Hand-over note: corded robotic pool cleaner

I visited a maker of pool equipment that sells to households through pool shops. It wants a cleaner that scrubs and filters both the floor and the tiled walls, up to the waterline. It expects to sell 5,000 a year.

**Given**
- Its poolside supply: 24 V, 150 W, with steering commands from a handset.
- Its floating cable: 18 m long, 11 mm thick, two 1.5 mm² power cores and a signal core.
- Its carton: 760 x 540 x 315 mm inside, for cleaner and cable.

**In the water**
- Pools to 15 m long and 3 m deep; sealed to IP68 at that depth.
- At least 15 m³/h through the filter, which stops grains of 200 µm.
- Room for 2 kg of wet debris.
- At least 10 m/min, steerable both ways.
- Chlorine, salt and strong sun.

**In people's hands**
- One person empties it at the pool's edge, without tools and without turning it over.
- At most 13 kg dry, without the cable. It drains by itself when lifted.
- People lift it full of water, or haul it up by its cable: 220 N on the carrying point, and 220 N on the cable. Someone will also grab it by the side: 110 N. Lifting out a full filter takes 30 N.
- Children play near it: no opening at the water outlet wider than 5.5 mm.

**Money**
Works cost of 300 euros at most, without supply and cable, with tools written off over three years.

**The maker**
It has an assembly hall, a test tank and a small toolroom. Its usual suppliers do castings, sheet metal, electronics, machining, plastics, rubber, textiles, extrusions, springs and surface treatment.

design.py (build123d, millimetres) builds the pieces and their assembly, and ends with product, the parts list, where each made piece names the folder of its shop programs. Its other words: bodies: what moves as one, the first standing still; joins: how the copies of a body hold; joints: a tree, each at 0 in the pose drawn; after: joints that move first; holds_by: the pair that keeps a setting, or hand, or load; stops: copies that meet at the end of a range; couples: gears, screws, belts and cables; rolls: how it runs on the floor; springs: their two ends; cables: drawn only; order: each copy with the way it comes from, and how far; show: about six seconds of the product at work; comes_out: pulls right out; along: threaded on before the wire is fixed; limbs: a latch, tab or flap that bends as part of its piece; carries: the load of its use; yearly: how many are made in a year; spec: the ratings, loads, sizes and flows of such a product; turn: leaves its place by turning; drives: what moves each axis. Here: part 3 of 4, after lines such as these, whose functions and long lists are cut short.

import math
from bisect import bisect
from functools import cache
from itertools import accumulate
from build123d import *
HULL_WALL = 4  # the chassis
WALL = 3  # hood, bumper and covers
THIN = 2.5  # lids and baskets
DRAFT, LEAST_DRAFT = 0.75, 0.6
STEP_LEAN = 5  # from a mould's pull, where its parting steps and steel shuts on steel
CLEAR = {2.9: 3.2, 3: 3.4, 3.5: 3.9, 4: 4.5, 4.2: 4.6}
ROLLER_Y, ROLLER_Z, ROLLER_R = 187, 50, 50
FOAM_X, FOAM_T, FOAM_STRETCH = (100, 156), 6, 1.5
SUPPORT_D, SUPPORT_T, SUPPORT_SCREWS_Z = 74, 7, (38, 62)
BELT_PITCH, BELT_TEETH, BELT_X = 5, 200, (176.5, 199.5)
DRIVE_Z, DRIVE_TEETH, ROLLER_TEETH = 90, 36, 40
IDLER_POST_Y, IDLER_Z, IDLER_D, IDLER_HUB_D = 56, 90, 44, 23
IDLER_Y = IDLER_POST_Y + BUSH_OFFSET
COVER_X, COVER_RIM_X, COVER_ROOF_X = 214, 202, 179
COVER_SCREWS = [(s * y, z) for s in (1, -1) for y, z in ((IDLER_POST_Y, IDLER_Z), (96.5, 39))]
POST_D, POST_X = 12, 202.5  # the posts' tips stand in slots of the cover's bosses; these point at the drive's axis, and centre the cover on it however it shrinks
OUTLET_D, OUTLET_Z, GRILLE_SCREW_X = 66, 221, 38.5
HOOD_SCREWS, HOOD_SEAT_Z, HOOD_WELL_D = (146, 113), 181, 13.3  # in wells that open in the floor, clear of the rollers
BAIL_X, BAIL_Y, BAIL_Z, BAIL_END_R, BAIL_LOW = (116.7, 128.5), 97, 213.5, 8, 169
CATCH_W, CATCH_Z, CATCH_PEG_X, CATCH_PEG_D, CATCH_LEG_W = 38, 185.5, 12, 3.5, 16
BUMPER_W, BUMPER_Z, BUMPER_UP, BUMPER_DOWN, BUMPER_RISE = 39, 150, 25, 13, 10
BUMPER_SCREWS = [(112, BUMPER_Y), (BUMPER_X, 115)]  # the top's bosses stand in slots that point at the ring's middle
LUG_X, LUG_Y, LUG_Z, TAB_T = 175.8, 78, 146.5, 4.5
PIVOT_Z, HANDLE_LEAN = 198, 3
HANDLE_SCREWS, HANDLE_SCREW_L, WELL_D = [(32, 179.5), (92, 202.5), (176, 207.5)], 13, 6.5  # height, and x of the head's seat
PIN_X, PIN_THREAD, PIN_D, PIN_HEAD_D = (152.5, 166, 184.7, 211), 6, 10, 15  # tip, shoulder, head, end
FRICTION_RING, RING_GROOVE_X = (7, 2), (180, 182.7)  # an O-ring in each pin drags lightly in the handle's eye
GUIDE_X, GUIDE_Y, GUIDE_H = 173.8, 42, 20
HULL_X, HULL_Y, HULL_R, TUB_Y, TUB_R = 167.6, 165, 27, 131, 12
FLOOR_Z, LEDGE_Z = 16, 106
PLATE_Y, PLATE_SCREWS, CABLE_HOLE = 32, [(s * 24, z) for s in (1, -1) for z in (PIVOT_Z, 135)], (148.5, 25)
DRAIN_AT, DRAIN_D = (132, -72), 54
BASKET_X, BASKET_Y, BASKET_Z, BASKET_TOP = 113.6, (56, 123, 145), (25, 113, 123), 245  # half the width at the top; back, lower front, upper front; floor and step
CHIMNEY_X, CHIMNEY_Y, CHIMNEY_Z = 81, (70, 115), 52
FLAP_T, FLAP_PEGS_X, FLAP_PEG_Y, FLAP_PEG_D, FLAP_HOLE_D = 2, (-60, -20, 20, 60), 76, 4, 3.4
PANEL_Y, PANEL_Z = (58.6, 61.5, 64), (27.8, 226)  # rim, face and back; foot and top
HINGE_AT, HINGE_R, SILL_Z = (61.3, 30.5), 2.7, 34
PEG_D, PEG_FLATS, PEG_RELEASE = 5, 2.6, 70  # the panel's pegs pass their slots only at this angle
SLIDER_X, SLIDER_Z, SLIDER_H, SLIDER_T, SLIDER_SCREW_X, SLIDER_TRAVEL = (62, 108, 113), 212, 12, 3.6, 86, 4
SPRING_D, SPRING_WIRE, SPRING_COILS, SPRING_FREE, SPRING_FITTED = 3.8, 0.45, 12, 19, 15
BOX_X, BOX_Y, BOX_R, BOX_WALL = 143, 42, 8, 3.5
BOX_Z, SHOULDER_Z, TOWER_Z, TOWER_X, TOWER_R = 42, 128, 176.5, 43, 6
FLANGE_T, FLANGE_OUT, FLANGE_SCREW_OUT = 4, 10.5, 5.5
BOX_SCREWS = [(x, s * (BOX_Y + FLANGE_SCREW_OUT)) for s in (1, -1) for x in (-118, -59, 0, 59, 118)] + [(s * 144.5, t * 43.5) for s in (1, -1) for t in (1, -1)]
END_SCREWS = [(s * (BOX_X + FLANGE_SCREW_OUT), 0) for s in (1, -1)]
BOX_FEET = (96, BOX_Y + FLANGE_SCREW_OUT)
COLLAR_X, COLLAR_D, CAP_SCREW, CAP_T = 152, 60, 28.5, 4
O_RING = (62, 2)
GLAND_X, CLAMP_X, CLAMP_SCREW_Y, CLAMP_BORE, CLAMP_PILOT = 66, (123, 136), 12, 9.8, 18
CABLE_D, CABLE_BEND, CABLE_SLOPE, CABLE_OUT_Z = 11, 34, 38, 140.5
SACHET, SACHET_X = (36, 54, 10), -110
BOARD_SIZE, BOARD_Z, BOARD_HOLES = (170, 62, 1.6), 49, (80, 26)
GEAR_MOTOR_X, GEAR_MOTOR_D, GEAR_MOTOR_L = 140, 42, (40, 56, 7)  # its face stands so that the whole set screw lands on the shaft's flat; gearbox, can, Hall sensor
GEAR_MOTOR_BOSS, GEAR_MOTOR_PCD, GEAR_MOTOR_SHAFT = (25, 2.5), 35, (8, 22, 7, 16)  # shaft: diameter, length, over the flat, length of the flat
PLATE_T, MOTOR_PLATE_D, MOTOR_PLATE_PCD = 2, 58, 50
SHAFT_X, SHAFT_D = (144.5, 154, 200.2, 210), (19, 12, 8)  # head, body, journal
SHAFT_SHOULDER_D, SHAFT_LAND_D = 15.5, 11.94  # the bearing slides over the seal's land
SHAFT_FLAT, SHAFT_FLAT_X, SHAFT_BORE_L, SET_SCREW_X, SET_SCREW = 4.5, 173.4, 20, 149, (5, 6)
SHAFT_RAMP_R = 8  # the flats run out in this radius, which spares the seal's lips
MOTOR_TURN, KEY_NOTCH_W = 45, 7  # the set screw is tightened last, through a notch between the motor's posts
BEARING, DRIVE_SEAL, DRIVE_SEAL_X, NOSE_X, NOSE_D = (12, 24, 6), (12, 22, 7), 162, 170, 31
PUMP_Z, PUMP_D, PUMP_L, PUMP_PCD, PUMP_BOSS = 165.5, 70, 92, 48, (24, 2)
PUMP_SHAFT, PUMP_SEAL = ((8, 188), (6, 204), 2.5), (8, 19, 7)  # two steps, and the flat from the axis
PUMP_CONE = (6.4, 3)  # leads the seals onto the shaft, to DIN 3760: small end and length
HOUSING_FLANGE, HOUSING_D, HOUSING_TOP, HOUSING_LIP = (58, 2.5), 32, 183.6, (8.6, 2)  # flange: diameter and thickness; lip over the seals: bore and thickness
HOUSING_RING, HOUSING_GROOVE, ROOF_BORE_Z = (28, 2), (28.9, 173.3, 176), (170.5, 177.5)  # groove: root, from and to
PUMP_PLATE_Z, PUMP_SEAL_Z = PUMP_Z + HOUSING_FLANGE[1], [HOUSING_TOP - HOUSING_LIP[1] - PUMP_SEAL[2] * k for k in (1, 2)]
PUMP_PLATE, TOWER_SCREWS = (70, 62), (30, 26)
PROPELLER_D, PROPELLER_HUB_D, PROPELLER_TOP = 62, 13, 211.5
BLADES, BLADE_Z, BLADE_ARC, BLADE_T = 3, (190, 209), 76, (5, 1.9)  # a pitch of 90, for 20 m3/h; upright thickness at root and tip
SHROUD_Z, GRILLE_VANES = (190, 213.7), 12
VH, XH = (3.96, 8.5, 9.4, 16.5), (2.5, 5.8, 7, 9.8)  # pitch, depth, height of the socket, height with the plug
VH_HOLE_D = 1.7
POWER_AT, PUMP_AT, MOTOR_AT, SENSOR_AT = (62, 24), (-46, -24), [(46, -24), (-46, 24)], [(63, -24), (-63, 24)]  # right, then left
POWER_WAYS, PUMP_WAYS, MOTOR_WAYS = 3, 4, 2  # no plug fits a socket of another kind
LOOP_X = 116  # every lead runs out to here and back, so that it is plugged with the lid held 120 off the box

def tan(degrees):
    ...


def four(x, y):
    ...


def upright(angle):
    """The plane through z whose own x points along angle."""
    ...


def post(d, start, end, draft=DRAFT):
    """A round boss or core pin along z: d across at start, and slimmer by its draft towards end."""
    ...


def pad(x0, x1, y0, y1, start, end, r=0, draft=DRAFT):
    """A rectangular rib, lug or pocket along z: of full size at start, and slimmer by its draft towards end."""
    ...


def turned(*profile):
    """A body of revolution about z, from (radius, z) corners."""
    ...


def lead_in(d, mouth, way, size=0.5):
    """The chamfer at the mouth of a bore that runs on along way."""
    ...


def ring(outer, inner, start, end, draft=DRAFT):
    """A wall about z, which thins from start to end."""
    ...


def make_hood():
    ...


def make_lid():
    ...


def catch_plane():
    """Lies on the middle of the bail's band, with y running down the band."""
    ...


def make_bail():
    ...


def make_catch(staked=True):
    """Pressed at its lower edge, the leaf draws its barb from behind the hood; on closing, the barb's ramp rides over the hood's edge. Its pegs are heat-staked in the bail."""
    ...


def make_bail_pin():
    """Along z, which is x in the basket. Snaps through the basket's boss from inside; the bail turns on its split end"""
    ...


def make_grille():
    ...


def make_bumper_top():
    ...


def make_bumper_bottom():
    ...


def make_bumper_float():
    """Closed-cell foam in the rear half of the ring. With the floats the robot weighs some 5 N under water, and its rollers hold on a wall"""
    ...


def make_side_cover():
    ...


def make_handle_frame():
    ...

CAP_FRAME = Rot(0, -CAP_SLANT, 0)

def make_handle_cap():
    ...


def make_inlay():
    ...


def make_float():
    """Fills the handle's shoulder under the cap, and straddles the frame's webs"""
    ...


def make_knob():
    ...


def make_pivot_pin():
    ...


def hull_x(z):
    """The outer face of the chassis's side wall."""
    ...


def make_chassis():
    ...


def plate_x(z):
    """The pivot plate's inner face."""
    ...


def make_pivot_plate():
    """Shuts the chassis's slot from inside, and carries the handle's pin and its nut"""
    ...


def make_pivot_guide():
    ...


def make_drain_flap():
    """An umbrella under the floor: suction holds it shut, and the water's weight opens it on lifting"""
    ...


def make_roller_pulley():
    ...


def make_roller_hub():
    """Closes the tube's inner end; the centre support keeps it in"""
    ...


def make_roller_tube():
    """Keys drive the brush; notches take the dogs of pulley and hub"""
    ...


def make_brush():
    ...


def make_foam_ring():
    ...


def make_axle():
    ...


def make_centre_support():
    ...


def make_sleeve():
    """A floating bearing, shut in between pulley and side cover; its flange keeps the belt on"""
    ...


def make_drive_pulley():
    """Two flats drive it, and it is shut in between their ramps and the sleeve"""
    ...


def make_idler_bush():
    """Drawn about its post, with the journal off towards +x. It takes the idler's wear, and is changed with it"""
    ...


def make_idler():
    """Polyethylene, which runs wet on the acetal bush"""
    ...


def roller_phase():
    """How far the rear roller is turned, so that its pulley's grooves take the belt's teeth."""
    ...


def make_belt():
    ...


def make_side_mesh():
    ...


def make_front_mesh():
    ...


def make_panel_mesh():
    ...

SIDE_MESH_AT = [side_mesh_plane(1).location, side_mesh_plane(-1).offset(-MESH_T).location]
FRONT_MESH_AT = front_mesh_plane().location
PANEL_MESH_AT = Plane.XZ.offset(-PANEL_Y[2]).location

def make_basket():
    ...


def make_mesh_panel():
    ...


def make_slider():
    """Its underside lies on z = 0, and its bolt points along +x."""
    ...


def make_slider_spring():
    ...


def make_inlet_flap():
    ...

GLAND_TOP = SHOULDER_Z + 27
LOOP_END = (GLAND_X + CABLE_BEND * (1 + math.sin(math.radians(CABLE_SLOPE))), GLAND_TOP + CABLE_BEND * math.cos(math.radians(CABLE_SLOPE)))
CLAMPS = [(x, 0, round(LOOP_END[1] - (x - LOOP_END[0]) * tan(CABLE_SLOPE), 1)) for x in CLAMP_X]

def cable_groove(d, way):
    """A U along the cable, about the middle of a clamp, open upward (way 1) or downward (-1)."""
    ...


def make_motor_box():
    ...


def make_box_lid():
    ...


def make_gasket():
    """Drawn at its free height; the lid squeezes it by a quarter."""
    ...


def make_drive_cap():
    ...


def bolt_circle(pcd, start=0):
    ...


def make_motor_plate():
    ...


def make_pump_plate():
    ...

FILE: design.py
def housing_outside():
    """From the top, as (radius, z)."""
    r, flange = HOUSING_D / 2, HOUSING_FLANGE[0] / 2
    return [(r - 1, HOUSING_TOP), (r, HOUSING_TOP - 2.5), (r, PUMP_PLATE_Z), (flange, PUMP_PLATE_Z), (flange, PUMP_Z)]


def housing_inside():
    """From the motor's face, as (radius, z): the pilot for its boss and the seat of the two 8 x 19 x 7 seals, bored in one chucking."""
    boss, seat, floor, lip = PUMP_BOSS[0] / 2 + 0.01, PUMP_SEAL[1] / 2, PUMP_Z + PUMP_BOSS[1] + 0.3, HOUSING_TOP - HOUSING_LIP[1]
    return [(boss + 0.4, PUMP_Z), (boss, PUMP_Z + 0.4), (boss, floor), (seat + 0.4, floor), (seat, floor + 1), (seat, lip), (HOUSING_LIP[0] / 2, lip), (HOUSING_LIP[0] / 2, HOUSING_TOP)]


def make_seal_housing():
    """Holds the seals true to the motor's shaft, and leads the motor's 21 W of heat through the roof into the pumped water, at about 0.6 K a watt."""
    with BuildPart() as housing:
        with BuildSketch(Plane.XZ):
            Polygon(*housing_outside(), *housing_inside(), align=None)
        revolve(axis=Axis.Z)
        add(ring(HOUSING_D + 1, *HOUSING_GROOVE, 0), mode=Mode.SUBTRACT)
        with Locations(*bolt_circle(PUMP_PCD)):
            add(post(CLEAR[4], PUMP_Z, PUMP_PLATE_Z, 0), mode=Mode.SUBTRACT)
    return housing.part


def output_shaft_profile():
    """From the journal's end, as (radius, z); the chamfer at the body's end leads the seal on."""
    (head, body, journal, end), (a, b, c) = SHAFT_X, [d / 2 for d in SHAFT_D]
    land, shoulder, seat = SHAFT_LAND_D / 2, SHAFT_SHOULDER_D / 2, body + BEARING[2]
    return [(c - 0.5, end), (c, end - 0.5), (c, journal), (land - 0.7, journal), (land, journal - 2), (land, seat + 1), (b, seat + 0.5), (b, body),
            (shoulder, body), (shoulder, body - 0.5), (a, body - 0.5), (a, head)]


def make_output_shaft():
    """The seal's land and the bearing's seat are plunge-ground."""
    ramp = Plane.XZ * Pos(SHAFT_FLAT + SHAFT_RAMP_R, SHAFT_FLAT_X) * post(2 * SHAFT_RAMP_R, -10, 10, 0)
    with BuildPart() as shaft:
        with BuildSketch(Plane.XZ):
            Polygon((0, SHAFT_X[3]), *output_shaft_profile(), (0, SHAFT_X[0]), align=None)
        revolve(axis=Axis.Z)
        add(post(GEAR_MOTOR_SHAFT[0], SHAFT_X[0], SHAFT_X[0] + SHAFT_BORE_L, 0), mode=Mode.SUBTRACT)  # reamed for the motor's shaft
        add(lead_in(GEAR_MOTOR_SHAFT[0], SHAFT_X[0], 1), mode=Mode.SUBTRACT)
        with PolarLocations(0, 2):  # two flats drive the pulley
            add([pad(SHAFT_FLAT, 10, -10, 10, SHAFT_FLAT_X, SHAFT_X[2], draft=0), ramp], mode=Mode.SUBTRACT)
        with Locations(Plane.YZ * Pos(0, SET_SCREW_X)):  # M5 set screw
            add(post(SET_SCREW[0], 0, SHAFT_D[0], 0), mode=Mode.SUBTRACT)
    return shaft.part


def blade_section(share, root, tip):
    """A blade's upright section, a share of the way from its leading to its trailing edge; root and tip are (radius, below, above)."""
    z = BLADE_Z[0] + share * (BLADE_Z[1] - BLADE_Z[0])
    with BuildSketch(upright(-share * BLADE_ARC)) as section:
        Polygon((root[0], z - root[1]), (tip[0], z - tip[1]), (tip[0], z + tip[2]), (root[0], z + root[2]), align=None)
    return section.sketch


def under_blade():
    """All that lies below a blade's middle face; its ends and its rim lean outward."""
    sections, rise = [], BLADE_Z[1] - BLADE_Z[0]
    for share in [k / 6 for k in range(7)]:
        depth, edge = 5 + share * rise, Axis((0, 0, BLADE_Z[0] + share * rise), upright(-share * BLADE_ARC).x_dir)
        sections.append(blade_section(share, (4, depth, 0), (PROPELLER_D, depth, 0)).rotate(edge, STEP_LEAN * (1 - 2 * share)))
    with BuildPart() as body:
        loft(sections)
        add(post(PROPELLER_D + 8, BLADE_Z[1] + 1, BLADE_Z[0] - 6, -STEP_LEAN), mode=Mode.INTERSECT)
    return body.part


def make_propeller():
    ((_, seat), (d, end), flat), (root, tip) = PUMP_SHAFT, [t / 2 for t in BLADE_T]
    with BuildPart(mode=Mode.PRIVATE) as blade:
        loft([blade_section(k / 6, (PROPELLER_HUB_D / 2 - 1.5, full * root, full * root), (PROPELLER_D / 2 - short, full * tip, full * tip))
              for k, (full, short) in enumerate([(0.6, 3), (0.9, 0.5), (1, 0), (1, 0), (1, 0), (0.9, 0.5), (0.6, 3)])])
        add(post(PROPELLER_HUB_D + 0.9, PROPELLER_TOP, seat, LEAST_DRAFT) & under_blade())  # here the hub has its draft the other way
    with BuildPart() as propeller:
        add(post(PROPELLER_HUB_D, seat, PROPELLER_TOP, LEAST_DRAFT))
        with PolarLocations(0, BLADES):
            add(blade.part)
        with BuildSketch(Plane.XY.offset(seat)):  # bore with a flat
            Circle(d / 2 + 0.19)
            with Locations((flat + 0.19 + 5, 0)):
                Rectangle(10, 10, mode=Mode.SUBTRACT)
        extrude(amount=end - seat, taper=LEAST_DRAFT, mode=Mode.SUBTRACT)  # it is screwed down on the shaft's end
        add([post(CLEAR[3], end, end + 3, 0), post(7, PROPELLER_TOP, end + 2.2)], mode=Mode.SUBTRACT)
    return propeller.part


def make_shroud():
    (low, top), r = SHROUD_Z, PROPELLER_D / 2 + 1.3
    with BuildPart() as shroud:
        with BuildSketch(Plane.XY.offset(low)):
            Circle(r + 5)
            with Locations(*four(*TOWER_SCREWS)):
                Circle(5)
                Circle(CLEAR[3.5] / 2, mode=Mode.SUBTRACT)
        extrude(amount=THIN)
        add(post(2 * r + 5.2, low + THIN, top))
        add(turned((0, low), (r + 2, low), (r + 0.7, low + 1), (r + 0.25, low + 3), (r, top), (0, top)), mode=Mode.SUBTRACT)  # bell mouth
    return shroud.part


def make_cable_clamp():
    with BuildPart() as clamp:
        add(cable_groove(CLAMP_BORE + 2 * WALL, -1))
        add(pad(-4, 4, -12, 12, 0, 20), mode=Mode.INTERSECT)
        add(pad(-4.5, 4.5, -CLAMP_SCREW_Y - 4.5, CLAMP_SCREW_Y + 4.5, 0, WALL, r=3))
        add(cable_groove(CLAMP_BORE, -1), mode=Mode.SUBTRACT)
        with Locations((0, CLAMP_SCREW_Y), (0, -CLAMP_SCREW_Y)):
            add(post(CLEAR[3.5], 0, WALL, 0), mode=Mode.SUBTRACT)
    return clamp.part


def make_board():
    with BuildPart() as board:
        with BuildSketch():
            RectangleRounded(*BOARD_SIZE[:2], 3)
            with Locations(*four(*BOARD_HOLES)):
                Circle(CLEAR[2.9] / 2, mode=Mode.SUBTRACT)
            for at, ways in [(POWER_AT, POWER_WAYS), (PUMP_AT, PUMP_WAYS), *[(at, MOTOR_WAYS) for at in MOTOR_AT]]:  # posts of the JST VH sockets
                with Locations(at):
                    with GridLocations(VH[0], 0, ways, 1):
                        Circle(VH_HOLE_D / 2, mode=Mode.SUBTRACT)
        extrude(amount=BOARD_SIZE[2])
    return board.part


# ---------------------------------------------------------------- bought parts

def make_gear_motor():
    """Its face lies on z = 0."""
    (gear, can, hall), r = GEAR_MOTOR_L, GEAR_MOTOR_D / 2
    with BuildPart() as motor:
        add(turned((0, GEAR_MOTOR_BOSS[1]), (GEAR_MOTOR_BOSS[0] / 2, GEAR_MOTOR_BOSS[1]), (GEAR_MOTOR_BOSS[0] / 2, 0), (r - 0.4, 0), (r, -0.4), (r, 0.4 - gear), (r - 0.8, -gear),
                   (r - 0.2, -gear - 0.4), (r - 0.2, 1 - gear - can), (r - 1.2, -gear - can), (r - 3, -gear - can), (r - 3, -gear - can - hall), (0, -gear - can - hall)))
        with Locations(*bolt_circle(GEAR_MOTOR_PCD, 45)):
            add(post(4, 0, -8, 0), mode=Mode.SUBTRACT)
        add(post(GEAR_MOTOR_SHAFT[0] + 0.1, GEAR_MOTOR_BOSS[1], -14, 0), mode=Mode.SUBTRACT)
    return motor.part


def make_gear_motor_shaft():
    d, length, over, flat = GEAR_MOTOR_SHAFT
    with BuildPart() as shaft:
        add(turned((0, -14), (d / 2, -14), (d / 2, length - 0.4), (d / 2 - 0.4, length), (0, length)))
        add(pad(over - d / 2, d, -d, d, length - flat, length, draft=0), mode=Mode.SUBTRACT)
    return shaft.part


def make_pump_motor():
    r, low = PUMP_D / 2, PUMP_Z - PUMP_L
    with BuildPart() as motor:
        add(turned((0, PUMP_Z + PUMP_BOSS[1]), (PUMP_BOSS[0] / 2, PUMP_Z + PUMP_BOSS[1]), (PUMP_BOSS[0] / 2, PUMP_Z), (r - 1, PUMP_Z), (r, PUMP_Z - 1), (r, low + 18), (r - 0.8, low + 17.5),
                   (r - 0.8, low + 5), (r - 3, low + 3), (14, low + 3), (13, low), (0, low)))
        with Locations(*bolt_circle(PUMP_PCD)):
            add(post(4, PUMP_Z, PUMP_Z - 8, 0), mode=Mode.SUBTRACT)
        add(post(PUMP_SHAFT[0][0] + 0.1, PUMP_Z + PUMP_BOSS[1], low + 6, 0), mode=Mode.SUBTRACT)
    return motor.part


def make_pump_shaft():
    (big, step), (small, end), flat = PUMP_SHAFT
    with BuildPart() as shaft:
        add(turned((0, PUMP_Z - PUMP_L + 6), (big / 2, PUMP_Z - PUMP_L + 6), (big / 2, step - PUMP_CONE[1]), (PUMP_CONE[0] / 2, step), (small / 2, step), (small / 2, end), (0, end)))
        add(pad(flat, big, -big, big, step, end, draft=0), mode=Mode.SUBTRACT)
        add(post(3, end, end - 9, 0), mode=Mode.SUBTRACT)
    return shaft.part


def shaft_seal(d, outer, w):
    """Its closed face lies on z = 0, and its sprung lip faces the water at +z."""
    r, h = d / 2, (outer - d) / 2
    case = [(0.93, 0), (1, 0.1), (1, 0.9), (0.93, 1), (0.78, 1), (0.74, 0.95), (0.74, 0.28)]
    lip = [(0.3, 0.28), (0.27, 0.42), (0.38, 0.58), (0.38, 0.88), (0.3, 0.95), (0.2, 0.95), (-0.02, 0.72), (0.18, 0.3), (-0.01, 0.12), (0.2, 0)]
    return turned(*[(r + a * h, b * w) for a, b in case], *[(r + a * h, b * w) for a, b in lip])


def make_bearing_inner():
    return ring(15.8, BEARING[0], 0, BEARING[2], 0)


def make_bearing_outer():
    r, w = BEARING[1] / 2, BEARING[2]
    return turned((8, 0.4), (10, 0.4), (10, 0), (r - 0.3, 0), (r, 0.3), (r, w - 0.3), (r - 0.3, w), (10, w), (10, w - 0.4), (8, w - 0.4))


def o_ring(bore, cord):
    with BuildPart() as seal:
        Torus((bore + cord) / 2, cord / 2)
    return seal.part


def pan_screw(d, length, head, high, point):
    """A cross-recessed pan head; the face that bears lies on z = 0."""
    with BuildPart() as screw:
        add(turned((0, -length), (d * (0.1 if point else 0.4), -length), (d / 2, d * (0.8 if point else 0.12) - length), (d / 2, 0), (head / 2, 0), (head / 2, 0.55 * high),
                   (0.33 * head, high), (0, high)))
        with Locations((0, 0, high)):
            Box(0.55 * head, 0.12 * head, high, mode=Mode.SUBTRACT)
            Box(0.12 * head, 0.55 * head, high, mode=Mode.SUBTRACT)
    return screw.part


def tapping_screw(d, length):
    return pan_screw(d, length, 1.9 * d, 0.83 * d, True)


def make_set_screw():
    r, length = SET_SCREW[0] / 2, SET_SCREW[1]
    with BuildPart() as screw:
        add(turned((0, 0), (r, 0), (r, 0.75 - length), (r - 0.75, -length), (0, -length)))
        add(hexagon(r, -2, 0), mode=Mode.SUBTRACT)
    return screw.part


def hexagon(across, start, end):
    with BuildPart() as part:
        with BuildSketch(Plane.XY.offset(start)):
            RegularPolygon(across / 2, 6, major_radius=False)
        extrude(amount=end - start)
    return part.part


def make_lock_nut():
    with BuildPart() as nut:
        add([hexagon(10, 0, 5.2), turned((0, 5.2), (4.7, 5.2), (4, 7), (0, 7))])
        add(post(PIN_THREAD, 0, 7, 0), mode=Mode.SUBTRACT)
    return nut.part


def make_gland():
    """M20 x 1.5; its sealing ring lies on z = 0."""
    with BuildPart() as gland:
        add([hexagon(25, 1, 6.5), hexagon(25, 7.5, 17.3), turned((0, -8), (9.3, -8), (10, -7.3), (10, 0), (12.4, 0), (12.4, 1), (10.6, 1.5), (10.6, 8), (12, 8), (12, 19), (10.5, 24), (7.7, 27), (0, 27))])
        add(post(CABLE_D, -8, 27, 0), mode=Mode.SUBTRACT)
    return gland.part


def make_gland_nut():
    with BuildPart() as nut:
        add(hexagon(26, 0, 4.5))
        add(post(20, 0, 4.5, 0), mode=Mode.SUBTRACT)
    return nut.part


def snap_skirt():
    r = CABLE_HOLE[1] / 2
    return [(r + 1.2, 1.6), (r + 2, 0), (r - 0.05, 0), (r - 0.05, -WALL - 0.05), (r + 0.4, -WALL - 0.1), (r - 0.6, -WALL - 3), (r - 1.3, -WALL - 3), (r - 1.3, 0)]


def make_hole_plug():
    return turned((0, 1.6), *snap_skirt(), (0, 0))


def make_grommet():
    """Its membrane closes round the cable, which passes aslant."""
    r, slope = CABLE_HOLE[1] / 2, math.radians(CABLE_SLOPE)
    with BuildPart() as grommet:
        add(turned((0, -1), (r - 2.5, -1), (r - 2.5, 1.6), (r + 2, 1.6), (r + 2, 0), (r, 0), (r, -WALL), (r + 2, -WALL), (r + 0.5, -WALL - 1.6), (r - 2.5, -WALL - 1.6), (r - 2.5, -2), (0, -2)))
        add(CABLE_PORT.inverse() * Plane(CLAMPS[1], z_dir=(math.cos(slope), 0, -math.sin(slope))).location * post(CABLE_D, 0, 60, 0), mode=Mode.SUBTRACT)
    return grommet.part


def make_desiccant():
    with BuildPart() as bag:
        Box(*SACHET, align=(Align.CENTER, Align.CENTER, Align.MIN))
        fillet(bag.edges(), 3)
    return bag.part

def button_head_screw(length):
    with BuildPart() as screw:
        add(turned((0, -length), (1.55, -length), (2, 0.5 - length), (2, 0), (3.8, 0), (3.8, 0.4), (3, 1.4), (1.6, 2.2), (0, 2.2)))
        add(hexagon(2.5, 0.9, 2.2), mode=Mode.SUBTRACT)
    return screw.part


def socket(family, ways):
    pitch, depth, high, _ = family
    with BuildPart() as part:
        add(pad(-ways * pitch / 2 - 1.2, ways * pitch / 2 + 1.2, -depth / 2, depth / 2, 0, high, draft=0))
        add(pad(-ways * pitch / 2 - 0.4, ways * pitch / 2 + 0.4, 0.8 - depth / 2, depth / 2 - 0.8, 2, high, draft=0), mode=Mode.SUBTRACT)
        add(pad(-0.8, 0.8, 0, depth, 3, high, draft=0), mode=Mode.SUBTRACT)  # keyway
    return part.part


def plug(family, ways):
    pitch, depth, high, top = family
    with BuildPart() as part:
        add(pad(-ways * pitch / 2 - 0.4, ways * pitch / 2 + 0.4, 0.8 - depth / 2, depth / 2 - 0.8, 2, top, draft=0))
        add(pad(-0.7, 0.7, 0, depth / 2, 3.2, top, draft=0))  # key
    return part.part


# ---------------------------------------------------------------- places

ALONG_X = Plane.YZ.location
SIDES = [Location(), Rot(0, 0, 180)]  # right and left, or rear and front
HANDLE = Pos(0, 0, PIVOT_Z) * Rot(-HANDLE_LEAN, 0, 0)
ROLLERS = [side * Pos(0, s * ROLLER_Y, ROLLER_Z) * ALONG_X * Rot(0, 0, s * roller_phase()) for side in SIDES for s in (1, -1)]
DRIVES = [side * Pos(0, 0, DRIVE_Z) * ALONG_X for side in SIDES]
MOTORS = [at * Rot(0, 0, MOTOR_TURN) for at in DRIVES]
PIVOTS = [side * Pos(0, 0, PIVOT_Z) * ALONG_X for side in SIDES]
SLIDERS = [side * Plane((0, PANEL_Y[1] - 0.2, SLIDER_Z), (s, 0, 0), (0, -1, 0)).location for side in SIDES for s in (1, -1)]
CABLE_PORT = Plane((plate_x(CABLE_HOLE[0]), 0, CABLE_HOLE[0]), z_dir=(-1, 0, tan(DRAFT))).location
BOARD_TOP = BOARD_Z + BOARD_SIZE[2]
UP, DOWN, RIGHT, LEFT, REAR, FRONT = (0, 0, 1), (0, 0, -1), (1, 0, 0), (-1, 0, 0), (0, 1, 0), (0, -1, 0)


def facing(x, y, z, way):
    """The place of a screw whose head looks along way."""
    return Plane((x, y, z), z_dir=way).location


if __name__ == "__main__":
    side_cover, sleeve, pivot_plate, pivot_guide, drain_flap = make_side_cover(), make_sleeve(), make_pivot_plate(), make_pivot_guide(), make_drain_flap()
    tube, pulley, hub, brush, foam_ring = make_roller_tube(), make_roller_pulley(), make_roller_hub(), make_brush(), make_foam_ring()
    axle, support, drive_pulley, idler, belt = make_axle(), make_centre_support(), make_drive_pulley(), make_idler(), make_belt()
    cap, inlay, foam_float, knob, pivot_pin = make_handle_cap(), make_inlay(), make_float(), make_knob(), make_pivot_pin()
    basket, lid, bail, catch, bail_pin, panel = make_basket(), make_lid(), make_bail(), make_catch(), make_bail_pin(), make_mesh_panel()
    side_mesh, front_mesh, panel_mesh, slider, spring, flap = make_side_mesh(), make_front_mesh(), make_panel_mesh(), make_slider(), make_slider_spring(), make_inlet_flap()
    drive_cap, motor_plate, output_shaft, gear_motor, motor_shaft = make_drive_cap(), make_motor_plate(), make_output_shaft(), make_gear_motor(), make_gear_motor_shaft()
    inner_ring, outer_ring, drive_seal, cap_ring, set_screw = make_bearing_inner(), make_bearing_outer(), shaft_seal(*DRIVE_SEAL), o_ring(*O_RING), make_set_screw()
    lock_nut, bumper_float, friction_ring, washer, button_screw = make_lock_nut(), make_bumper_float(), o_ring(*FRICTION_RING), ring(7, 3.2, 0, 0.5, 0), button_head_screw(8)
    idler_bush, pump_seal, pump_screw, cable_clamp = make_idler_bush(), shaft_seal(*PUMP_SEAL), button_head_screw(10), make_cable_clamp()
    motor_socket, motor_plug, sensor_socket, sensor_plug = socket(VH, MOTOR_WAYS), plug(VH, MOTOR_WAYS), socket(XH, 3), plug(XH, 3)
    slider_screw, small_screw, handle_screw = tapping_screw(2.9, 6.5), tapping_screw(2.9, 9.5), tapping_screw(2.9, HANDLE_SCREW_L)
    tower_screw, case_screw, hull_screw = tapping_screw(3.5, 9.5), tapping_screw(3.5, 13), tapping_screw(4.2, 19)

    assembly = Compound(children=[
        Location() * make_chassis(),  # Chassis-1
        Location() * make_hood(),  # Hood-1
        Location() * make_grille(),  # Grille-1
        Location() * make_bumper_top(),  # Bumper top-1
        Location() * make_bumper_bottom(),  # Bumper bottom-1
        *[side * bumper_float for side in SIDES],  # Bumper float
        *[side * side_cover for side in SIDES],  # Side cover
        *[side * Pos(0, y, z) * ALONG_X * sleeve for side in SIDES for y, z in ((ROLLER_Y, ROLLER_Z), (-ROLLER_Y, ROLLER_Z), (0, DRIVE_Z))],  # Sleeve
        *[side * pivot_plate for side in SIDES],  # Pivot plate
        *[side * pivot_guide for side in SIDES],  # Pivot guide
        *[side * Plane((plate_x(PIVOT_Z), 0, PIVOT_Z), UP, LEFT).location * lock_nut for side in SIDES],  # Pivot nut
        SIDES[0] * CABLE_PORT * make_grommet(),  # Grommet-1
        SIDES[1] * CABLE_PORT * make_hole_plug(),  # Hole plug-1
        *[side * Pos(*DRAIN_AT) * drain_flap for side in SIDES],  # Drain flap
        *[side * support for side in SIDES],  # Centre support
        *[side * Pos(0, ROLLER_Y, ROLLER_Z) * ALONG_X * axle for side in SIDES],  # Axle
        *[at * tube for at in ROLLERS],  # Roller tube
        *[at * pulley for at in ROLLERS],  # Roller pulley
        *[at * hub for at in ROLLERS],  # Roller hub
        *[at * brush for at in ROLLERS],  # Brush
        *[at * foam_ring for at in ROLLERS],  # Foam ring
        *[at * drive_pulley for at in DRIVES],  # Drive pulley
        *[side * Pos(0, s * IDLER_Y, IDLER_Z) * ALONG_X * idler for side in SIDES for s in (1, -1)],  # Idler
        *[side * Pos(0, s * IDLER_POST_Y, IDLER_Z) * ALONG_X * Rot(0, 0, 90 - 90 * s) * idler_bush for side in SIDES for s in (1, -1)],  # Idler bush
        *[side * belt for side in SIDES],  # Belt
        HANDLE * make_handle_frame(),  # Handle frame-1
        *[HANDLE * side * CAP_FRAME * cap for side in SIDES],  # Handle cap
        *[HANDLE * side * CAP_FRAME * inlay for side in SIDES],  # Arm inlay
        *[HANDLE * side * foam_float for side in SIDES],  # Float
        *[at * knob for at in PIVOTS],  # Knob
        *[at * pivot_pin for at in PIVOTS],  # Pivot pin
        *[at * Pos(0, 0, sum(RING_GROOVE_X) / 2) * friction_ring for at in PIVOTS],  # Friction ring
        *[side * basket for side in SIDES],  # Basket
        *[side * lid for side in SIDES],  # Lid
        *[side * catch_plane().location * bail for side in SIDES],  # Bail
        *[side * catch_plane().location * catch for side in SIDES],  # Catch
        *[side * facing(0, BAIL_Y, BAIL_Z, way) * bail_pin for side in SIDES for way in (RIGHT, LEFT)],  # Bail pin
        *[side * at * side_mesh for side in SIDES for at in SIDE_MESH_AT],  # Side mesh
        *[side * FRONT_MESH_AT * front_mesh for side in SIDES],  # Front mesh
        *[side * panel for side in SIDES],  # Mesh panel
        *[side * PANEL_MESH_AT * panel_mesh for side in SIDES],  # Panel mesh
        *[at * slider for at in SLIDERS],  # Slider
        *[at * facing(SLIDER_X[0], 0, SLIDER_T / 2, LEFT) * spring for at in SLIDERS],  # Slider spring
        *[at * Pos(SLIDER_SCREW_X, 0, SLIDER_T + 0.2) * washer for at in SLIDERS],  # Slider washer
        *[at * Pos(SLIDER_SCREW_X, 0, SLIDER_T + 0.7) * slider_screw for at in SLIDERS],  # Slider screw
        *[side * Pos(0, 0, CHIMNEY_Z) * flap for side in SIDES],  # Inlet flap
        Location() * make_motor_box(),  # Motor box-1
        Location() * make_box_lid(),  # Box lid-1
        Location() * make_gasket(),  # Gasket-1
        *[at * drive_cap for at in DRIVES],  # Drive cap
        *[at * Pos(0, 0, GEAR_MOTOR_X) * motor_plate for at in MOTORS],  # Motor plate
        *[at * Pos(0, 0, GEAR_MOTOR_X) * gear_motor for at in MOTORS],  # Gear motor
        *[at * Pos(0, 0, GEAR_MOTOR_X) * motor_shaft for at in DRIVES],  # Gear motor shaft
        *[at * output_shaft for at in DRIVES],  # Output shaft
        *[at * facing(GEAR_MOTOR_SHAFT[2] - GEAR_MOTOR_SHAFT[0] / 2 + SET_SCREW[1], 0, SET_SCREW_X, RIGHT) * set_screw for at in DRIVES],  # Set screw
        *[at * Pos(0, 0, SHAFT_X[1]) * inner_ring for at in DRIVES],  # Bearing inner ring
        *[at * Pos(0, 0, SHAFT_X[1]) * outer_ring for at in DRIVES],  # Bearing outer ring
        *[at * Pos(0, 0, DRIVE_SEAL_X) * drive_seal for at in DRIVES],  # Drive seal
        *[at * Pos(0, 0, COLLAR_X + 0.375 * O_RING[1]) * cap_ring for at in DRIVES],  # O-ring
        Location() * make_pump_motor(),  # Pump motor-1
        Location() * make_pump_shaft(),  # Pump shaft-1
        Pos(0, 0, PUMP_PLATE_Z) * make_pump_plate(),  # Pump plate-1
        Location() * make_seal_housing(),  # Seal housing-1
        Pos(0, 0, sum(HOUSING_GROOVE[1:]) / 2) * o_ring(HOUSING_GROOVE[0] - 0.4, HOUSING_RING[1]),  # Housing ring-1
        *[Pos(0, 0, z) * pump_seal for z in PUMP_SEAL_Z],  # Pump seal
        Location() * make_propeller(),  # Propeller-1
        Pos(0, 0, PUMP_SHAFT[1][1] + 2.2) * pan_screw(3, 8, 5.6, 2.4, False),  # Propeller screw-1
        Location() * make_shroud(),  # Shroud-1
        Pos(GLAND_X, 0, SHOULDER_Z) * make_gland(),  # Gland-1
        facing(GLAND_X, 0, SHOULDER_Z - BOX_WALL, DOWN) * make_gland_nut(),  # Gland nut-1
        *[Pos(*at) * cable_clamp for at in CLAMPS],  # Cable clamp
        Pos(0, 0, BOARD_Z) * make_board(),  # Control board-1
        Pos(*POWER_AT, BOARD_TOP) * socket(VH, POWER_WAYS),  # Power socket-1
        Pos(*POWER_AT, BOARD_TOP) * plug(VH, POWER_WAYS),  # Power plug-1
        Pos(*PUMP_AT, BOARD_TOP) * socket(VH, PUMP_WAYS),  # Pump socket-1
        Pos(*PUMP_AT, BOARD_TOP) * plug(VH, PUMP_WAYS),  # Pump plug-1
        *[Pos(*at, BOARD_TOP) * motor_socket for at in MOTOR_AT],  # Motor socket
        *[Pos(*at, BOARD_TOP) * motor_plug for at in MOTOR_AT],  # Motor plug
        *[Pos(*at, BOARD_TOP) * sensor_socket for at in SENSOR_AT],  # Sensor socket
        *[Pos(*at, BOARD_TOP) * sensor_plug for at in SENSOR_AT],  # Sensor plug
        Pos(SACHET_X, 0, BOX_Z) * make_desiccant(),  # Desiccant-1
        *[at * Pos(x, y, GEAR_MOTOR_X + PLATE_T) * button_screw for at in MOTORS for x, y in bolt_circle(GEAR_MOTOR_PCD, 45)],  # Motor screw
        *[Pos(x, y, PUMP_PLATE_Z + PLATE_T) * pump_screw for x, y in bolt_circle(PUMP_PCD)],  # Pump screw
        *[at * facing(x, y, GEAR_MOTOR_X, DOWN) * small_screw for at in MOTORS for x, y in bolt_circle(MOTOR_PLATE_PCD)],  # Small screw
        *[Pos(x, y, BOARD_TOP) * small_screw for x, y in four(*BOARD_HOLES)],  # Small screw
        *[side * facing(GRILLE_SCREW_X, 0, OUTLET_Z - THIN, DOWN) * small_screw for side in SIDES],  # Small screw
        *[HANDLE * side * facing(seat, 0, h, LEFT) * handle_screw for side in SIDES for h, seat in HANDLE_SCREWS],  # Handle screw
        *[facing(x, y, PUMP_PLATE_Z, DOWN) * tower_screw for x, y in four(*TOWER_SCREWS)],  # Tower screw
        *[Pos(x, y, SHROUD_Z[0] + THIN) * tower_screw for x, y in four(*TOWER_SCREWS)],  # Tower screw
        *[at * Pos(x, y, COLLAR_X + CAP_T) * case_screw for at in DRIVES for x, y in four(CAP_SCREW, CAP_SCREW)],  # Case screw
        *[facing(x, y, BOX_Z - FLANGE_T, DOWN) * case_screw for x, y in BOX_SCREWS + END_SCREWS],  # Case screw
        *[Pos(x, s * CLAMP_SCREW_Y, z + WALL) * case_screw for x, _, z in CLAMPS for s in (1, -1)],  # Case screw
        *[side * facing(0, TUB_Y - HULL_WALL - (LEDGE_Z - z) * tan(DRAFT), z, FRONT) * case_screw for side in SIDES for z in SUPPORT_SCREWS_Z],  # Case screw
        *[side * facing(GUIDE_X - 3.1 if z == PIVOT_Z else hull_x(z), y, z, RIGHT) * case_screw for side in SIDES for y, z in PLATE_SCREWS],  # Case screw
        *[facing(x, y, BUMPER_Z - 4, DOWN) * case_screw for at in BUMPER_SCREWS for x, y in four(*at)],  # Case screw
        *[Pos(x, y, BOX_Z + FLANGE_T) * hull_screw for x, y in four(*BOX_FEET)],  # Hull screw
        *[Pos(x, y, LUG_Z + TAB_T) * hull_screw for x, y in four(LUG_X, LUG_Y)],  # Hull screw
        *[facing(x, y, HOOD_SEAT_Z - WALL, DOWN) * hull_screw for x, y in four(*HOOD_SCREWS)],  # Hull screw
        *[side * facing(POST_X + THIN, y, z, RIGHT) * hull_screw for side in SIDES for y, z in COVER_SCREWS],  # Hull screw
    ])


# ---------------------------------------------------------------- product

WHITE, CHARCOAL, SLATE, BLACK, NATURAL = "#e6e6e6 plastic", "#38393b plastic", "#3b4246 plastic", "#141416 plastic", "#eeece4 plastic"
ACETAL, STAINLESS = "acetal (POM)", "stainless steel"
ROLLER_NAMES = ["right rear", "right front", "left front", "left rear"]
ENDS, HANDS = [(1, "rear", 1), (2, "front", -1)], [(1, "right", 1), (2, "left", -1)]  # copy, name, sign
HANDLE_FOLD, BAIL_OPEN, BAIL_SWING, CATCH_PRESS, BASKET_LIFT, PANEL_SWING = 88, 115, 122, 11.5, 240, 93


def made(name, material, finish, **more):
    return {name: {"folder": name.lower().replace(" ", "_"), "material": material, "finish": finish, **more}}


def bought(name, what, material, finish, **more):
    return {name: {"bought": what, "material": material, "finish": finish, **more}}


def fastener(name, size):
    return {name: {"bought": size, "material": "stainless steel 316", "finish": STAINLESS}}


def copies(name, first, count=1):
    return [f"{name}-{k}" for k in range(first, first + count)]


def thread(male, d, pitch, start, end):
    return {"male": male, "d": d, "pitch": pitch, "from": start, "to": end}


def put(names, way=None, travel=30):
    names = [names] if isinstance(names, str) else names
    return {"put": names, "from": way, "travel": travel} if way else {"put": names}


def drive_steps(k, s):
    """The bearing is pressed on by its inner ring, and into the cap by its outer. The set screw locks the shaft where it then stands, and the seal follows over a fitting sleeve."""
    out, back = (s, 0, 0), (-s, 0, 0)
    return [{"group": f"gear motor {k}", "steps": [put([f"Gear motor-{k}", f"Gear motor shaft-{k}"]), put(f"Motor plate-{k}", out), put(copies("Motor screw", 4 * k - 3, 4), out)]},
            {"group": f"output {k}", "steps": [put(f"Output shaft-{k}"), put([f"Bearing inner ring-{k}", f"Bearing outer ring-{k}"], out, 65)]},
            {"group": f"drive {k}", "steps": [
                put(f"Drive cap-{k}"), put(f"@output {k}", back, 80), put(f"@gear motor {k}", back, 40), put(copies("Small screw", 4 * k - 3, 4), back, 120),
                put(f"Set screw-{k}", (0, s, 0), 40), put(f"Drive seal-{k}", out, 55), put(f"O-ring-{k}", back, 130)]}]


def basket_steps(k, s):
    inward, a, b = (0, -s, 0), 2 * k - 1, 2 * k
    return [{"group": f"panel {k}", "steps": [put(f"Panel mesh-{k}"), put(f"Mesh panel-{k}", inward)]},
            {"group": f"bail {k}", "steps": [put(f"Bail-{k}"), put(f"Catch-{k}", [s * catch_plane().z_dir.X, s * catch_plane().z_dir.Y, catch_plane().z_dir.Z], 15)]},
            {"group": f"basket {k}", "steps": [
                put([*copies("Side mesh", a, 2), f"Front mesh-{k}"]), put(f"Basket-{k}", DOWN, 230), put(f"Inlet flap-{k}", UP, 200),
                {**put(f"@panel {k}", (0, -s * tan(PEG_RELEASE), 1)), "turn": {"at": [0, s * HINGE_AT[0], HINGE_AT[1]], "axis": [s, 0, 0], "angle": PEG_RELEASE}},
                put(copies("Slider spring", a, 2), inward),
                *[{"put": [f"Slider-{n}"], "path": [[-way * SLIDER_TRAVEL * 0.9, 0, 0], [0, -20 * s, 0]]} for n, way in ((a, s), (b, -s))],
                put(copies("Slider washer", a, 2), inward), put(copies("Slider screw", a, 2), inward)]}]


def lead(d, colour, *points):
    return {"d": d, "finish": colour + " rubber", "through": [["chassis", at, way] for at, way in points]}


def service_loop(s, y, out, back):
    """Beside a gear motor: from out to LOOP_X, down, and along to back; each is a distance from the middle and a height."""
    (start, high), (end, low) = out, back
    return [((s * start, y, high), (s, 0, 0)), ((s * LOOP_X, y, high), (s, 0, 0)), ((s * (LOOP_X + (high - low) / 2), y, (high + low) / 2), DOWN),
            ((s * LOOP_X, y, low), (-s, 0, 0)), ((s * end, y, low), (-s, 0, 0))]


def motor_leads(k, s):
    """Two power leads and the Hall sensor's cable of one gear motor."""
    (x, y), (hx, hy), r, rear = MOTOR_AT[k - 1], SENSOR_AT[k - 1], GEAR_MOTOR_D / 2 - 3, GEAR_MOTOR_X - sum(GEAR_MOTOR_L) + 3.5
    return [*[lead(1.6, colour, ((s * (rear + o), -s * r, DRIVE_Z), (0, -s, 0)), *service_loop(s, -s * (27.5 - o), (rear + o + 11, DRIVE_Z + 3), (abs(x) + o + 10, DRIVE_Z - 12)),
                   ((x + s * o, y, BOARD_TOP + VH[3]), DOWN)) for colour, o in (("red", -VH[0] / 2), ("black", VH[0] / 2))],
            lead(2.2, "grey", ((s * rear, -s * r * 0.8, DRIVE_Z + r * 0.6), (0, -s * 0.8, 0.6)), *service_loop(s, -s * 33, (rear + 18, DRIVE_Z + 14), (abs(hx) + 14, DRIVE_Z - 16)),
                 ((hx, hy, BOARD_TOP + XH[3]), DOWN))]


def floating_cable():
    slope = math.radians(CABLE_SLOPE)
    down, low = (math.cos(slope), 0, -math.sin(slope)), CABLE_OUT_Z + CABLE_BEND * (1 - math.cos(slope))
    knee = LOOP_END[0] + (LOOP_END[1] - low) / math.tan(slope)
    return lead(CABLE_D, "#1e8fdc", ((GLAND_X, 0, SHOULDER_Z - 7), UP), ((GLAND_X, 0, GLAND_TOP), UP), ((GLAND_X + CABLE_BEND, 0, GLAND_TOP + CABLE_BEND), RIGHT),
                ((LOOP_END[0], 0, LOOP_END[1]), down), ((knee, 0, low), down), ((knee + CABLE_BEND * math.sin(slope), 0, CABLE_OUT_Z), RIGHT),
                ((COVER_X, 0, CABLE_OUT_Z), RIGHT), ((249, 0, 123), (1, 0, -1)), ((297, 0, 64), (1, 0, -1.35)))


GEAR_MOTOR = "planetary gear motor 42 mm, 24 V, 20 W, 60:1, 50 rpm, 3 N m, Hall encoder"
PUMP_MOTOR = "brushed DC motor 70 mm, 24 V, 80 W, 2800 rpm, 0.27 N m, two 608 bearings, thermal cut-out, stainless shaft with a ground, hard-chromed seal land"
SOCKETS, PLUGS = [[f"Power {half}-1", f"Pump {half}-1", *copies(f"Motor {half}", 1, 2), *copies(f"Sensor {half}", 1, 2)] for half in ("socket", "plug")]
GLAND = "IP68 nylon gland with locknut, M20 x 1.5, for 11 mm cable"

product = {
    "name": "Robotic pool cleaner",
    "yearly": 5000,
    # Motor, set and propeller screws go in with thread locker, and the seals and O-rings with silicone grease, which also fills the room between the pump's two seals. Heat paste lies under the seal housing.
    "pieces": {
        **made("Chassis", "ABS", BLACK), **made("Hood", "ASA", WHITE), **made("Grille", "ASA", WHITE),
        **made("Bumper top", "ASA", CHARCOAL), **made("Bumper bottom", "ASA", CHARCOAL), **made("Bumper float", "foam", "white foam"),
        **made("Side cover", "ASA", SLATE), **made("Sleeve", ACETAL, NATURAL),
        **made("Pivot plate", "ABS", BLACK), **made("Pivot guide", ACETAL, "#b9bcbc plastic"), **made("Drain flap", "silicone", "black rubber"),
        **made("Centre support", ACETAL, NATURAL), **made("Axle", "stainless steel 316", STAINLESS), **made("Roller tube", "ABS", WHITE),
        **made("Roller pulley", ACETAL, NATURAL), **made("Roller hub", ACETAL, NATURAL), **made("Brush", "TPE", "#7f7a94 rubber"),
        **made("Foam ring", "foam", "#7b7b79 foam"), **made("Drive pulley", ACETAL, NATURAL), **made("Idler", "HDPE", NATURAL), **made("Idler bush", ACETAL, NATURAL),
        **made("Handle frame", "ASA", WHITE), **made("Handle cap", "ASA", SLATE), **made("Arm inlay", "ASA", WHITE), **made("Float", "foam", "white foam"),
        **made("Knob", ACETAL, WHITE),
        **made("Pivot pin", "stainless steel 316", STAINLESS, threads=[thread(True, PIN_THREAD, 1, [0, 0, PIN_X[0]], [0, 0, PIN_X[1] - 2])]),
        **made("Basket", "ABS", NATURAL), **made("Lid", "PC", "clear #1e9fd0 plastic"), **made("Bail", "ASA", "#4c4f4f plastic"), **made("Catch", ACETAL, "#55585a plastic", set=True),
        **made("Bail pin", ACETAL, NATURAL), **made("Mesh panel", "ABS", NATURAL),
        **made("Side mesh", "fabric", "#b4b8ba fabric"), **made("Front mesh", "fabric", "#b4b8ba fabric"), **made("Panel mesh", "fabric", "#b4b8ba fabric"),
        **made("Slider", ACETAL, CHARCOAL), **made("Slider spring", "stainless steel 316", STAINLESS), **made("Inlet flap", "silicone", "#5a78c8 rubber"),
        **made("Motor box", "PP-GF30", BLACK), **made("Box lid", "PP-GF30", BLACK), **made("Gasket", "rubber NBR", "black rubber"), **made("Drive cap", "PP-GF30", BLACK),
        **made("Motor plate", "stainless steel 304", STAINLESS), **made("Pump plate", "stainless steel 304", STAINLESS),
        **made("Seal housing", "aluminium 6061-T6", "dark grey anodised aluminium"),
        **made("Output shaft", "stainless steel 316", STAINLESS, threads=[thread(False, SET_SCREW[0], 0.8, [SHAFT_D[0] / 2, 0, SET_SCREW_X], [GEAR_MOTOR_SHAFT[0] / 2, 0, SET_SCREW_X])]),
        **made("Propeller", "PP-GF30", NATURAL), **made("Shroud", "PC", "clear"), **made("Cable clamp", "PA6", "grey plastic"), **made("Control board", "FR4", "green"),
        **bought("Belt", "timing belt T5, polyurethane with aramid cords and ribbed back, 23 wide, endless, 1000 long, 200 teeth", "rubber", "#8b8874 rubber", grams=65, flexible=True),
        **bought("Gear motor", GEAR_MOTOR, "steel and zinc", "grey zinc steel", grams=650, threads=[thread(False, 4, 0.7, [x, y, 0], [x, y, -8]) for x, y in bolt_circle(GEAR_MOTOR_PCD, 45)]),
        **bought("Gear motor shaft", GEAR_MOTOR, "steel C45", "steel", grams=14),
        **bought("Pump motor", PUMP_MOTOR, "steel and copper", "black paint", grams=1350, threads=[thread(False, 4, 0.7, [x, y, PUMP_Z], [x, y, PUMP_Z - 8]) for x, y in bolt_circle(PUMP_PCD)]),
        **bought("Pump shaft", PUMP_MOTOR, "stainless steel 316", STAINLESS, grams=45, threads=[thread(False, 3, 0.5, [0, 0, PUMP_SHAFT[1][1]], [0, 0, PUMP_SHAFT[1][1] - 9])]),
        **bought("Drive seal", "rotary shaft seal 12 x 22 x 7, twin lip, NBR, stainless spring", "rubber NBR", "black rubber", grams=4),
        **bought("Pump seal", "rotary shaft seal 8 x 19 x 7, twin lip, NBR, stainless spring", "rubber NBR", "black rubber", grams=3),
        **bought("O-ring", f"ORING {O_RING[0]}x{O_RING[1]}", "rubber NBR", "black rubber"),
        **bought("Housing ring", f"ORING {HOUSING_RING[0]}x{HOUSING_RING[1]}", "rubber NBR", "black rubber"),
        **bought("Friction ring", f"ORING {FRICTION_RING[0]}x{FRICTION_RING[1]}", "rubber NBR", "black rubber"),
        "Bearing inner ring": {"bought": "BEARING 6901"}, "Bearing outer ring": {"bought": "BEARING 6901"},
        **bought("Gland", GLAND, "PA6", BLACK, grams=13, threads=[thread(True, 20, 1.5, [0, 0, 0], [0, 0, -8])]),
        **bought("Gland nut", GLAND, "PA6", BLACK, grams=2, threads=[thread(False, 20, 1.5, [0, 0, 0], [0, 0, 4.5])]),
        **bought("Hole plug", "nylon blanking plug for a 25 mm hole in a 3 mm wall", "PA6", BLACK, grams=1.9),
        **bought("Grommet", "membrane grommet for a 25 mm hole in a 3 mm wall, for cables to 16", "rubber EPDM", "black rubber", grams=2.2),
        **bought("Desiccant", "silica gel sachet 10 g, non-woven", "fabric", "white fabric", grams=11),
        **bought("Power socket", "JST VH connector, 3 ways, 10 A", "PA6", NATURAL, grams=1), **bought("Power plug", "JST VH connector, 3 ways, 10 A", "PA6", NATURAL, grams=1),
        **bought("Pump socket", "JST VH connector, 4 ways, 10 A", "PA6", NATURAL, grams=1), **bought("Pump plug", "JST VH connector, 4 ways, 10 A", "PA6", NATURAL, grams=1),
        **bought("Motor socket", "JST VH connector, 2 ways, 10 A", "PA6", NATURAL, grams=1), **bought("Motor plug", "JST VH connector, 2 ways, 10 A", "PA6", NATURAL, grams=1),
        **bought("Sensor socket", "JST XH connector, 3 ways, 3 A", "PA6", NATURAL, grams=0.4), **bought("Sensor plug", "JST XH connector, 3 ways, 3 A", "PA6", NATURAL, grams=0.4),
        **fastener("Pivot nut", "ISO7040 M6"), **fastener("Slider washer", "ISO7089 M3"), **fastener("Set screw", "ISO4026 M5x6"),
        **fastener("Propeller screw", "ISO7045 M3x8"), **fastener("Motor screw", "ISO7380 M4x8"), **fastener("Pump screw", "ISO7380 M4x10"), **fastener("Slider screw", "TAPPING 2.9x6.5"),
        **fastener("Small screw", "TAPPING 2.9x9.5"), **fastener("Handle screw", "TAPPING 2.9x13"), **fastener("Tower screw", "TAPPING 3.5x9.5"),
        **fastener("Case screw", "TAPPING 3.5x13"), **fastener("Hull screw", "TAPPING 4.2x19"),
    },
    "bodies": {
        "chassis": ["Chassis-1"],
        **{f"{hand} drive": [f"{name}-{k}" for name in ("Gear motor shaft", "Output shaft", "Set screw", "Bearing inner ring", "Drive pulley")] for k, hand, _ in HANDS},
        **{f"{where} roller": [f"{name}-{k}" for name in ("Roller tube", "Roller pulley", "Roller hub", "Brush", "Foam ring")] for k, where in enumerate(ROLLER_NAMES, 1)},
        **{f"{where} idler": [f"Idler-{k}"] for k, where in enumerate(ROLLER_NAMES, 1)},
        "propeller": ["Pump shaft-1", "Propeller-1", "Propeller screw-1"],
        "handle": ["Handle frame-1", *copies("Handle cap", 1, 2), *copies("Arm inlay", 1, 2), *copies("Float", 1, 2), *copies("Handle screw", 1, 6)],
        **{f"{end} basket": [f"Basket-{k}", f"Lid-{k}", f"Front mesh-{k}", f"Inlet flap-{k}", *copies("Side mesh", 2 * k - 1, 2), *copies("Bail pin", 2 * k - 1, 2)]
           for k, end, _ in ENDS},
        **{f"{end} bail": [f"Bail-{k}", f"Catch-{k}"] for k, end, _ in ENDS},
        **{f"{end} panel": [f"Mesh panel-{k}", f"Panel mesh-{k}", *[copy for name in ("spring", "washer", "screw") for copy in copies(f"Slider {name}", 2 * k - 1, 2)]] for k, end, _ in ENDS},
        **{f"slider {k}": [f"Slider-{k}"] for k in range(1, 5)},
    },
    "joins": [
        *[join for k in range(1, 5) for join in (
            [f"Brush-{k}", f"Roller tube-{k}", "press"], [f"Foam ring-{k}", f"Brush-{k}", "press"],
            [f"Bail pin-{k}", f"Basket-{(k + 1) // 2}", "snap"], [f"Side mesh-{k}", f"Basket-{(k + 1) // 2}", "overmould"])],
        *[join for k in (1, 2) for join in (
            [f"Drain flap-{k}", "Chassis-1", "snap"], [f"Arm inlay-{k}", f"Handle cap-{k}", "glue"], [f"Knob-{k}", f"Pivot pin-{k}", "overmould"],
            [f"Lid-{k}", f"Basket-{k}", "snap"], [f"Catch-{k}", f"Bail-{k}", "stake"], [f"Inlet flap-{k}", f"Basket-{k}", "snap"],
            [f"Drive pulley-{k}", f"Output shaft-{k}", "press"], [f"Front mesh-{k}", f"Basket-{k}", "overmould"], [f"Panel mesh-{k}", f"Mesh panel-{k}", "overmould"],
            [f"Bearing outer ring-{k}", f"Drive cap-{k}", "press"], [f"Bearing inner ring-{k}", f"Output shaft-{k}", "press"], [f"Drive seal-{k}", f"Drive cap-{k}", "press"])],
        *[[name, "Seal housing-1", "press"] for name in copies("Pump seal", 1, 2)], ["Grommet-1", "Pivot plate-1", "snap"], ["Hole plug-1", "Pivot plate-2", "snap"], ["Desiccant-1", "Box lid-1", "press"],
        *[[name, "Control board-1", "solder"] for name in SOCKETS],
    ],
    "joints": [
        *[{"name": f"{hand} drive", "type": "hinge", "on": "chassis", "moves": f"{hand} drive", "at": [s * SHAFT_X[1], 0, DRIVE_Z], "axis": RIGHT} for _, hand, s in HANDS],
        *[{"name": f"{where} roller", "type": "hinge", "on": "chassis", "moves": f"{where} roller", "at": [x, y, ROLLER_Z], "axis": RIGHT}
          for where, (x, y) in zip(ROLLER_NAMES, [(a * FOAM_X[0], b * ROLLER_Y) for a, b in ((1, 1), (1, -1), (-1, -1), (-1, 1))])],
        *[{"name": f"{where} idler", "type": "hinge", "on": "chassis", "moves": f"{where} idler", "at": [x, y, IDLER_Z], "axis": RIGHT}
          for where, (x, y) in zip(ROLLER_NAMES, [(a * sum(BELT_X) / 2, b * IDLER_Y) for a, b in ((1, 1), (1, -1), (-1, -1), (-1, 1))])],
        {"name": "pump", "type": "hinge", "on": "chassis", "moves": "propeller", "at": [0, 0, PUMP_Z], "axis": UP},
        {"name": "handle", "type": "hinge", "on": "chassis", "moves": "handle", "at": [0, 0, PIVOT_Z], "axis": RIGHT,
         "range": [HANDLE_LEAN - HANDLE_FOLD, HANDLE_LEAN + HANDLE_FOLD], "holds_by": ["Friction ring-1", "Handle frame-1"]},
        *[joint for k, end, s in ENDS for joint in (
            {"name": f"{end} basket", "type": "slide", "on": "chassis", "moves": f"{end} basket", "at": [0, s * BAIL_Y, BASKET_Z[0]], "axis": UP, "range": [0, BASKET_LIFT],
             "comes_out": True, "holds_by": "hand", "after": {f"{end} catch": CATCH_PRESS, f"{end} bail": BAIL_OPEN}},
            {"name": f"{end} bail", "type": "hinge", "on": f"{end} basket", "moves": f"{end} bail", "at": [0, s * BAIL_Y, BAIL_Z], "axis": [s, 0, 0], "range": [0, BAIL_SWING],
             "after": {f"{end} catch": CATCH_PRESS}, "holds_by": [f"Catch-{k}", "Hood-1"]},
            {"name": f"{end} panel", "type": "hinge", "on": f"{end} basket", "moves": f"{end} panel", "at": [0, s * HINGE_AT[0], HINGE_AT[1]], "axis": [s, 0, 0], "range": [0, PANEL_SWING],
             "holds_by": [f"Slider-{2 * k}", f"Basket-{k}"],
             "after": {"handle": -80 * s, f"{end} catch": CATCH_PRESS, f"{end} bail": BAIL_OPEN, f"{end} basket": BASKET_LIFT,
                       f"slider {2 * k - 1}": SLIDER_TRAVEL, f"slider {2 * k}": SLIDER_TRAVEL}})],
        *[{"name": f"slider {k}", "type": "slide", "on": f"{ENDS[(k - 1) // 2][1]} panel", "moves": f"slider {k}", "at": (at * Pos(SLIDER_SCREW_X, 0, 0)).position,
           "axis": -Plane(at).x_dir, "range": [0, SLIDER_TRAVEL]} for k, at in enumerate(SLIDERS, 1)],
    ],
    "limbs": [limb for k, end, s in ENDS for limb in (
        {"name": f"{end} catch", "of": f"Catch-{k}", "box": [[-CATCH_W, 3.6, -15], [CATCH_W, 21, 3]], "at": (SIDES[k - 1] * catch_plane().location * Pos(0, 3.6, 1.7)).position,
         "axis": [-s, 0, 0], "range": [0, CATCH_PRESS]},
        {"name": f"{end} flap", "of": f"Inlet flap-{k}", "box": [[-CHIMNEY_X, FLAP_PEG_Y + 5, -1], [CHIMNEY_X, CHIMNEY_Y[1], 3]], "at": [0, s * (FLAP_PEG_Y + 5), CHIMNEY_Z + FLAP_T],
         "axis": [s, 0, 0], "range": [0, 70]})],
    "stops": [
        *[{"joint": "handle", "at": HANDLE_LEAN + s * HANDLE_FOLD, "between": ["Handle frame-1", "Bumper top-1"]} for s in (1, -1)],
        *[{"joint": f"{end} {what}", "at": at, "between": pair} for k, end, _ in ENDS for what, at, pair in (
            ("basket", 0, [f"Basket-{k}", "Chassis-1"]), ("bail", BAIL_SWING, [f"Bail-{k}", "Hood-1"]), ("panel", PANEL_SWING, [f"Mesh panel-{k}", f"Basket-{k}"]))],
        *[{"joint": f"slider {k}", "at": at, "between": [f"Slider-{k}", f"Mesh panel-{(k + 1) // 2}"]} for k in range(1, 5) for at in (0, SLIDER_TRAVEL)],
    ],
    "springs": [{"copy": f"Slider spring-{k}", "from": [f"{ENDS[(k - 1) // 2][1]} panel", (at * Pos(SLIDER_X[0] - SPRING_FITTED, 0, SLIDER_T / 2)).position],
                 "to": [f"slider {k}", (at * Pos(SLIDER_X[0], 0, SLIDER_T / 2)).position]} for k, at in enumerate(SLIDERS, 1)],
    "couples": [couple for k, where in enumerate(ROLLER_NAMES, 1) for side in [(k + 1) // 2] for couple in (
        {"follows": f"{where} roller", "drive": f"{where.split()[0]} drive", "between": [f"Roller pulley-{k}", f"Drive pulley-{side}"], "belt": f"Belt-{side}"},
        {"follows": f"{where} idler", "drive": f"{where.split()[0]} drive", "between": [f"Idler-{k}", f"Drive pulley-{side}"], "belt": f"Belt-{side}", "crossed": True})],
    "drives": [
        *[{"joint": f"{hand} drive", "by": [f"Gear motor-{k}", f"Gear motor shaft-{k}"], "rated": 3, "peak": 5, "speed": 300} for k, hand, _ in HANDS],
        {"joint": "pump", "by": ["Pump motor-1", "Pump shaft-1"], "rated": 0.27, "peak": 0.5, "speed": 16800},
    ],
    "rolls": {"along": FRONT, "wheels": [[f"{where} roller", f"Foam ring-{k}"] for k, where in enumerate(ROLLER_NAMES, 1)], "driven_by": "right front roller"},
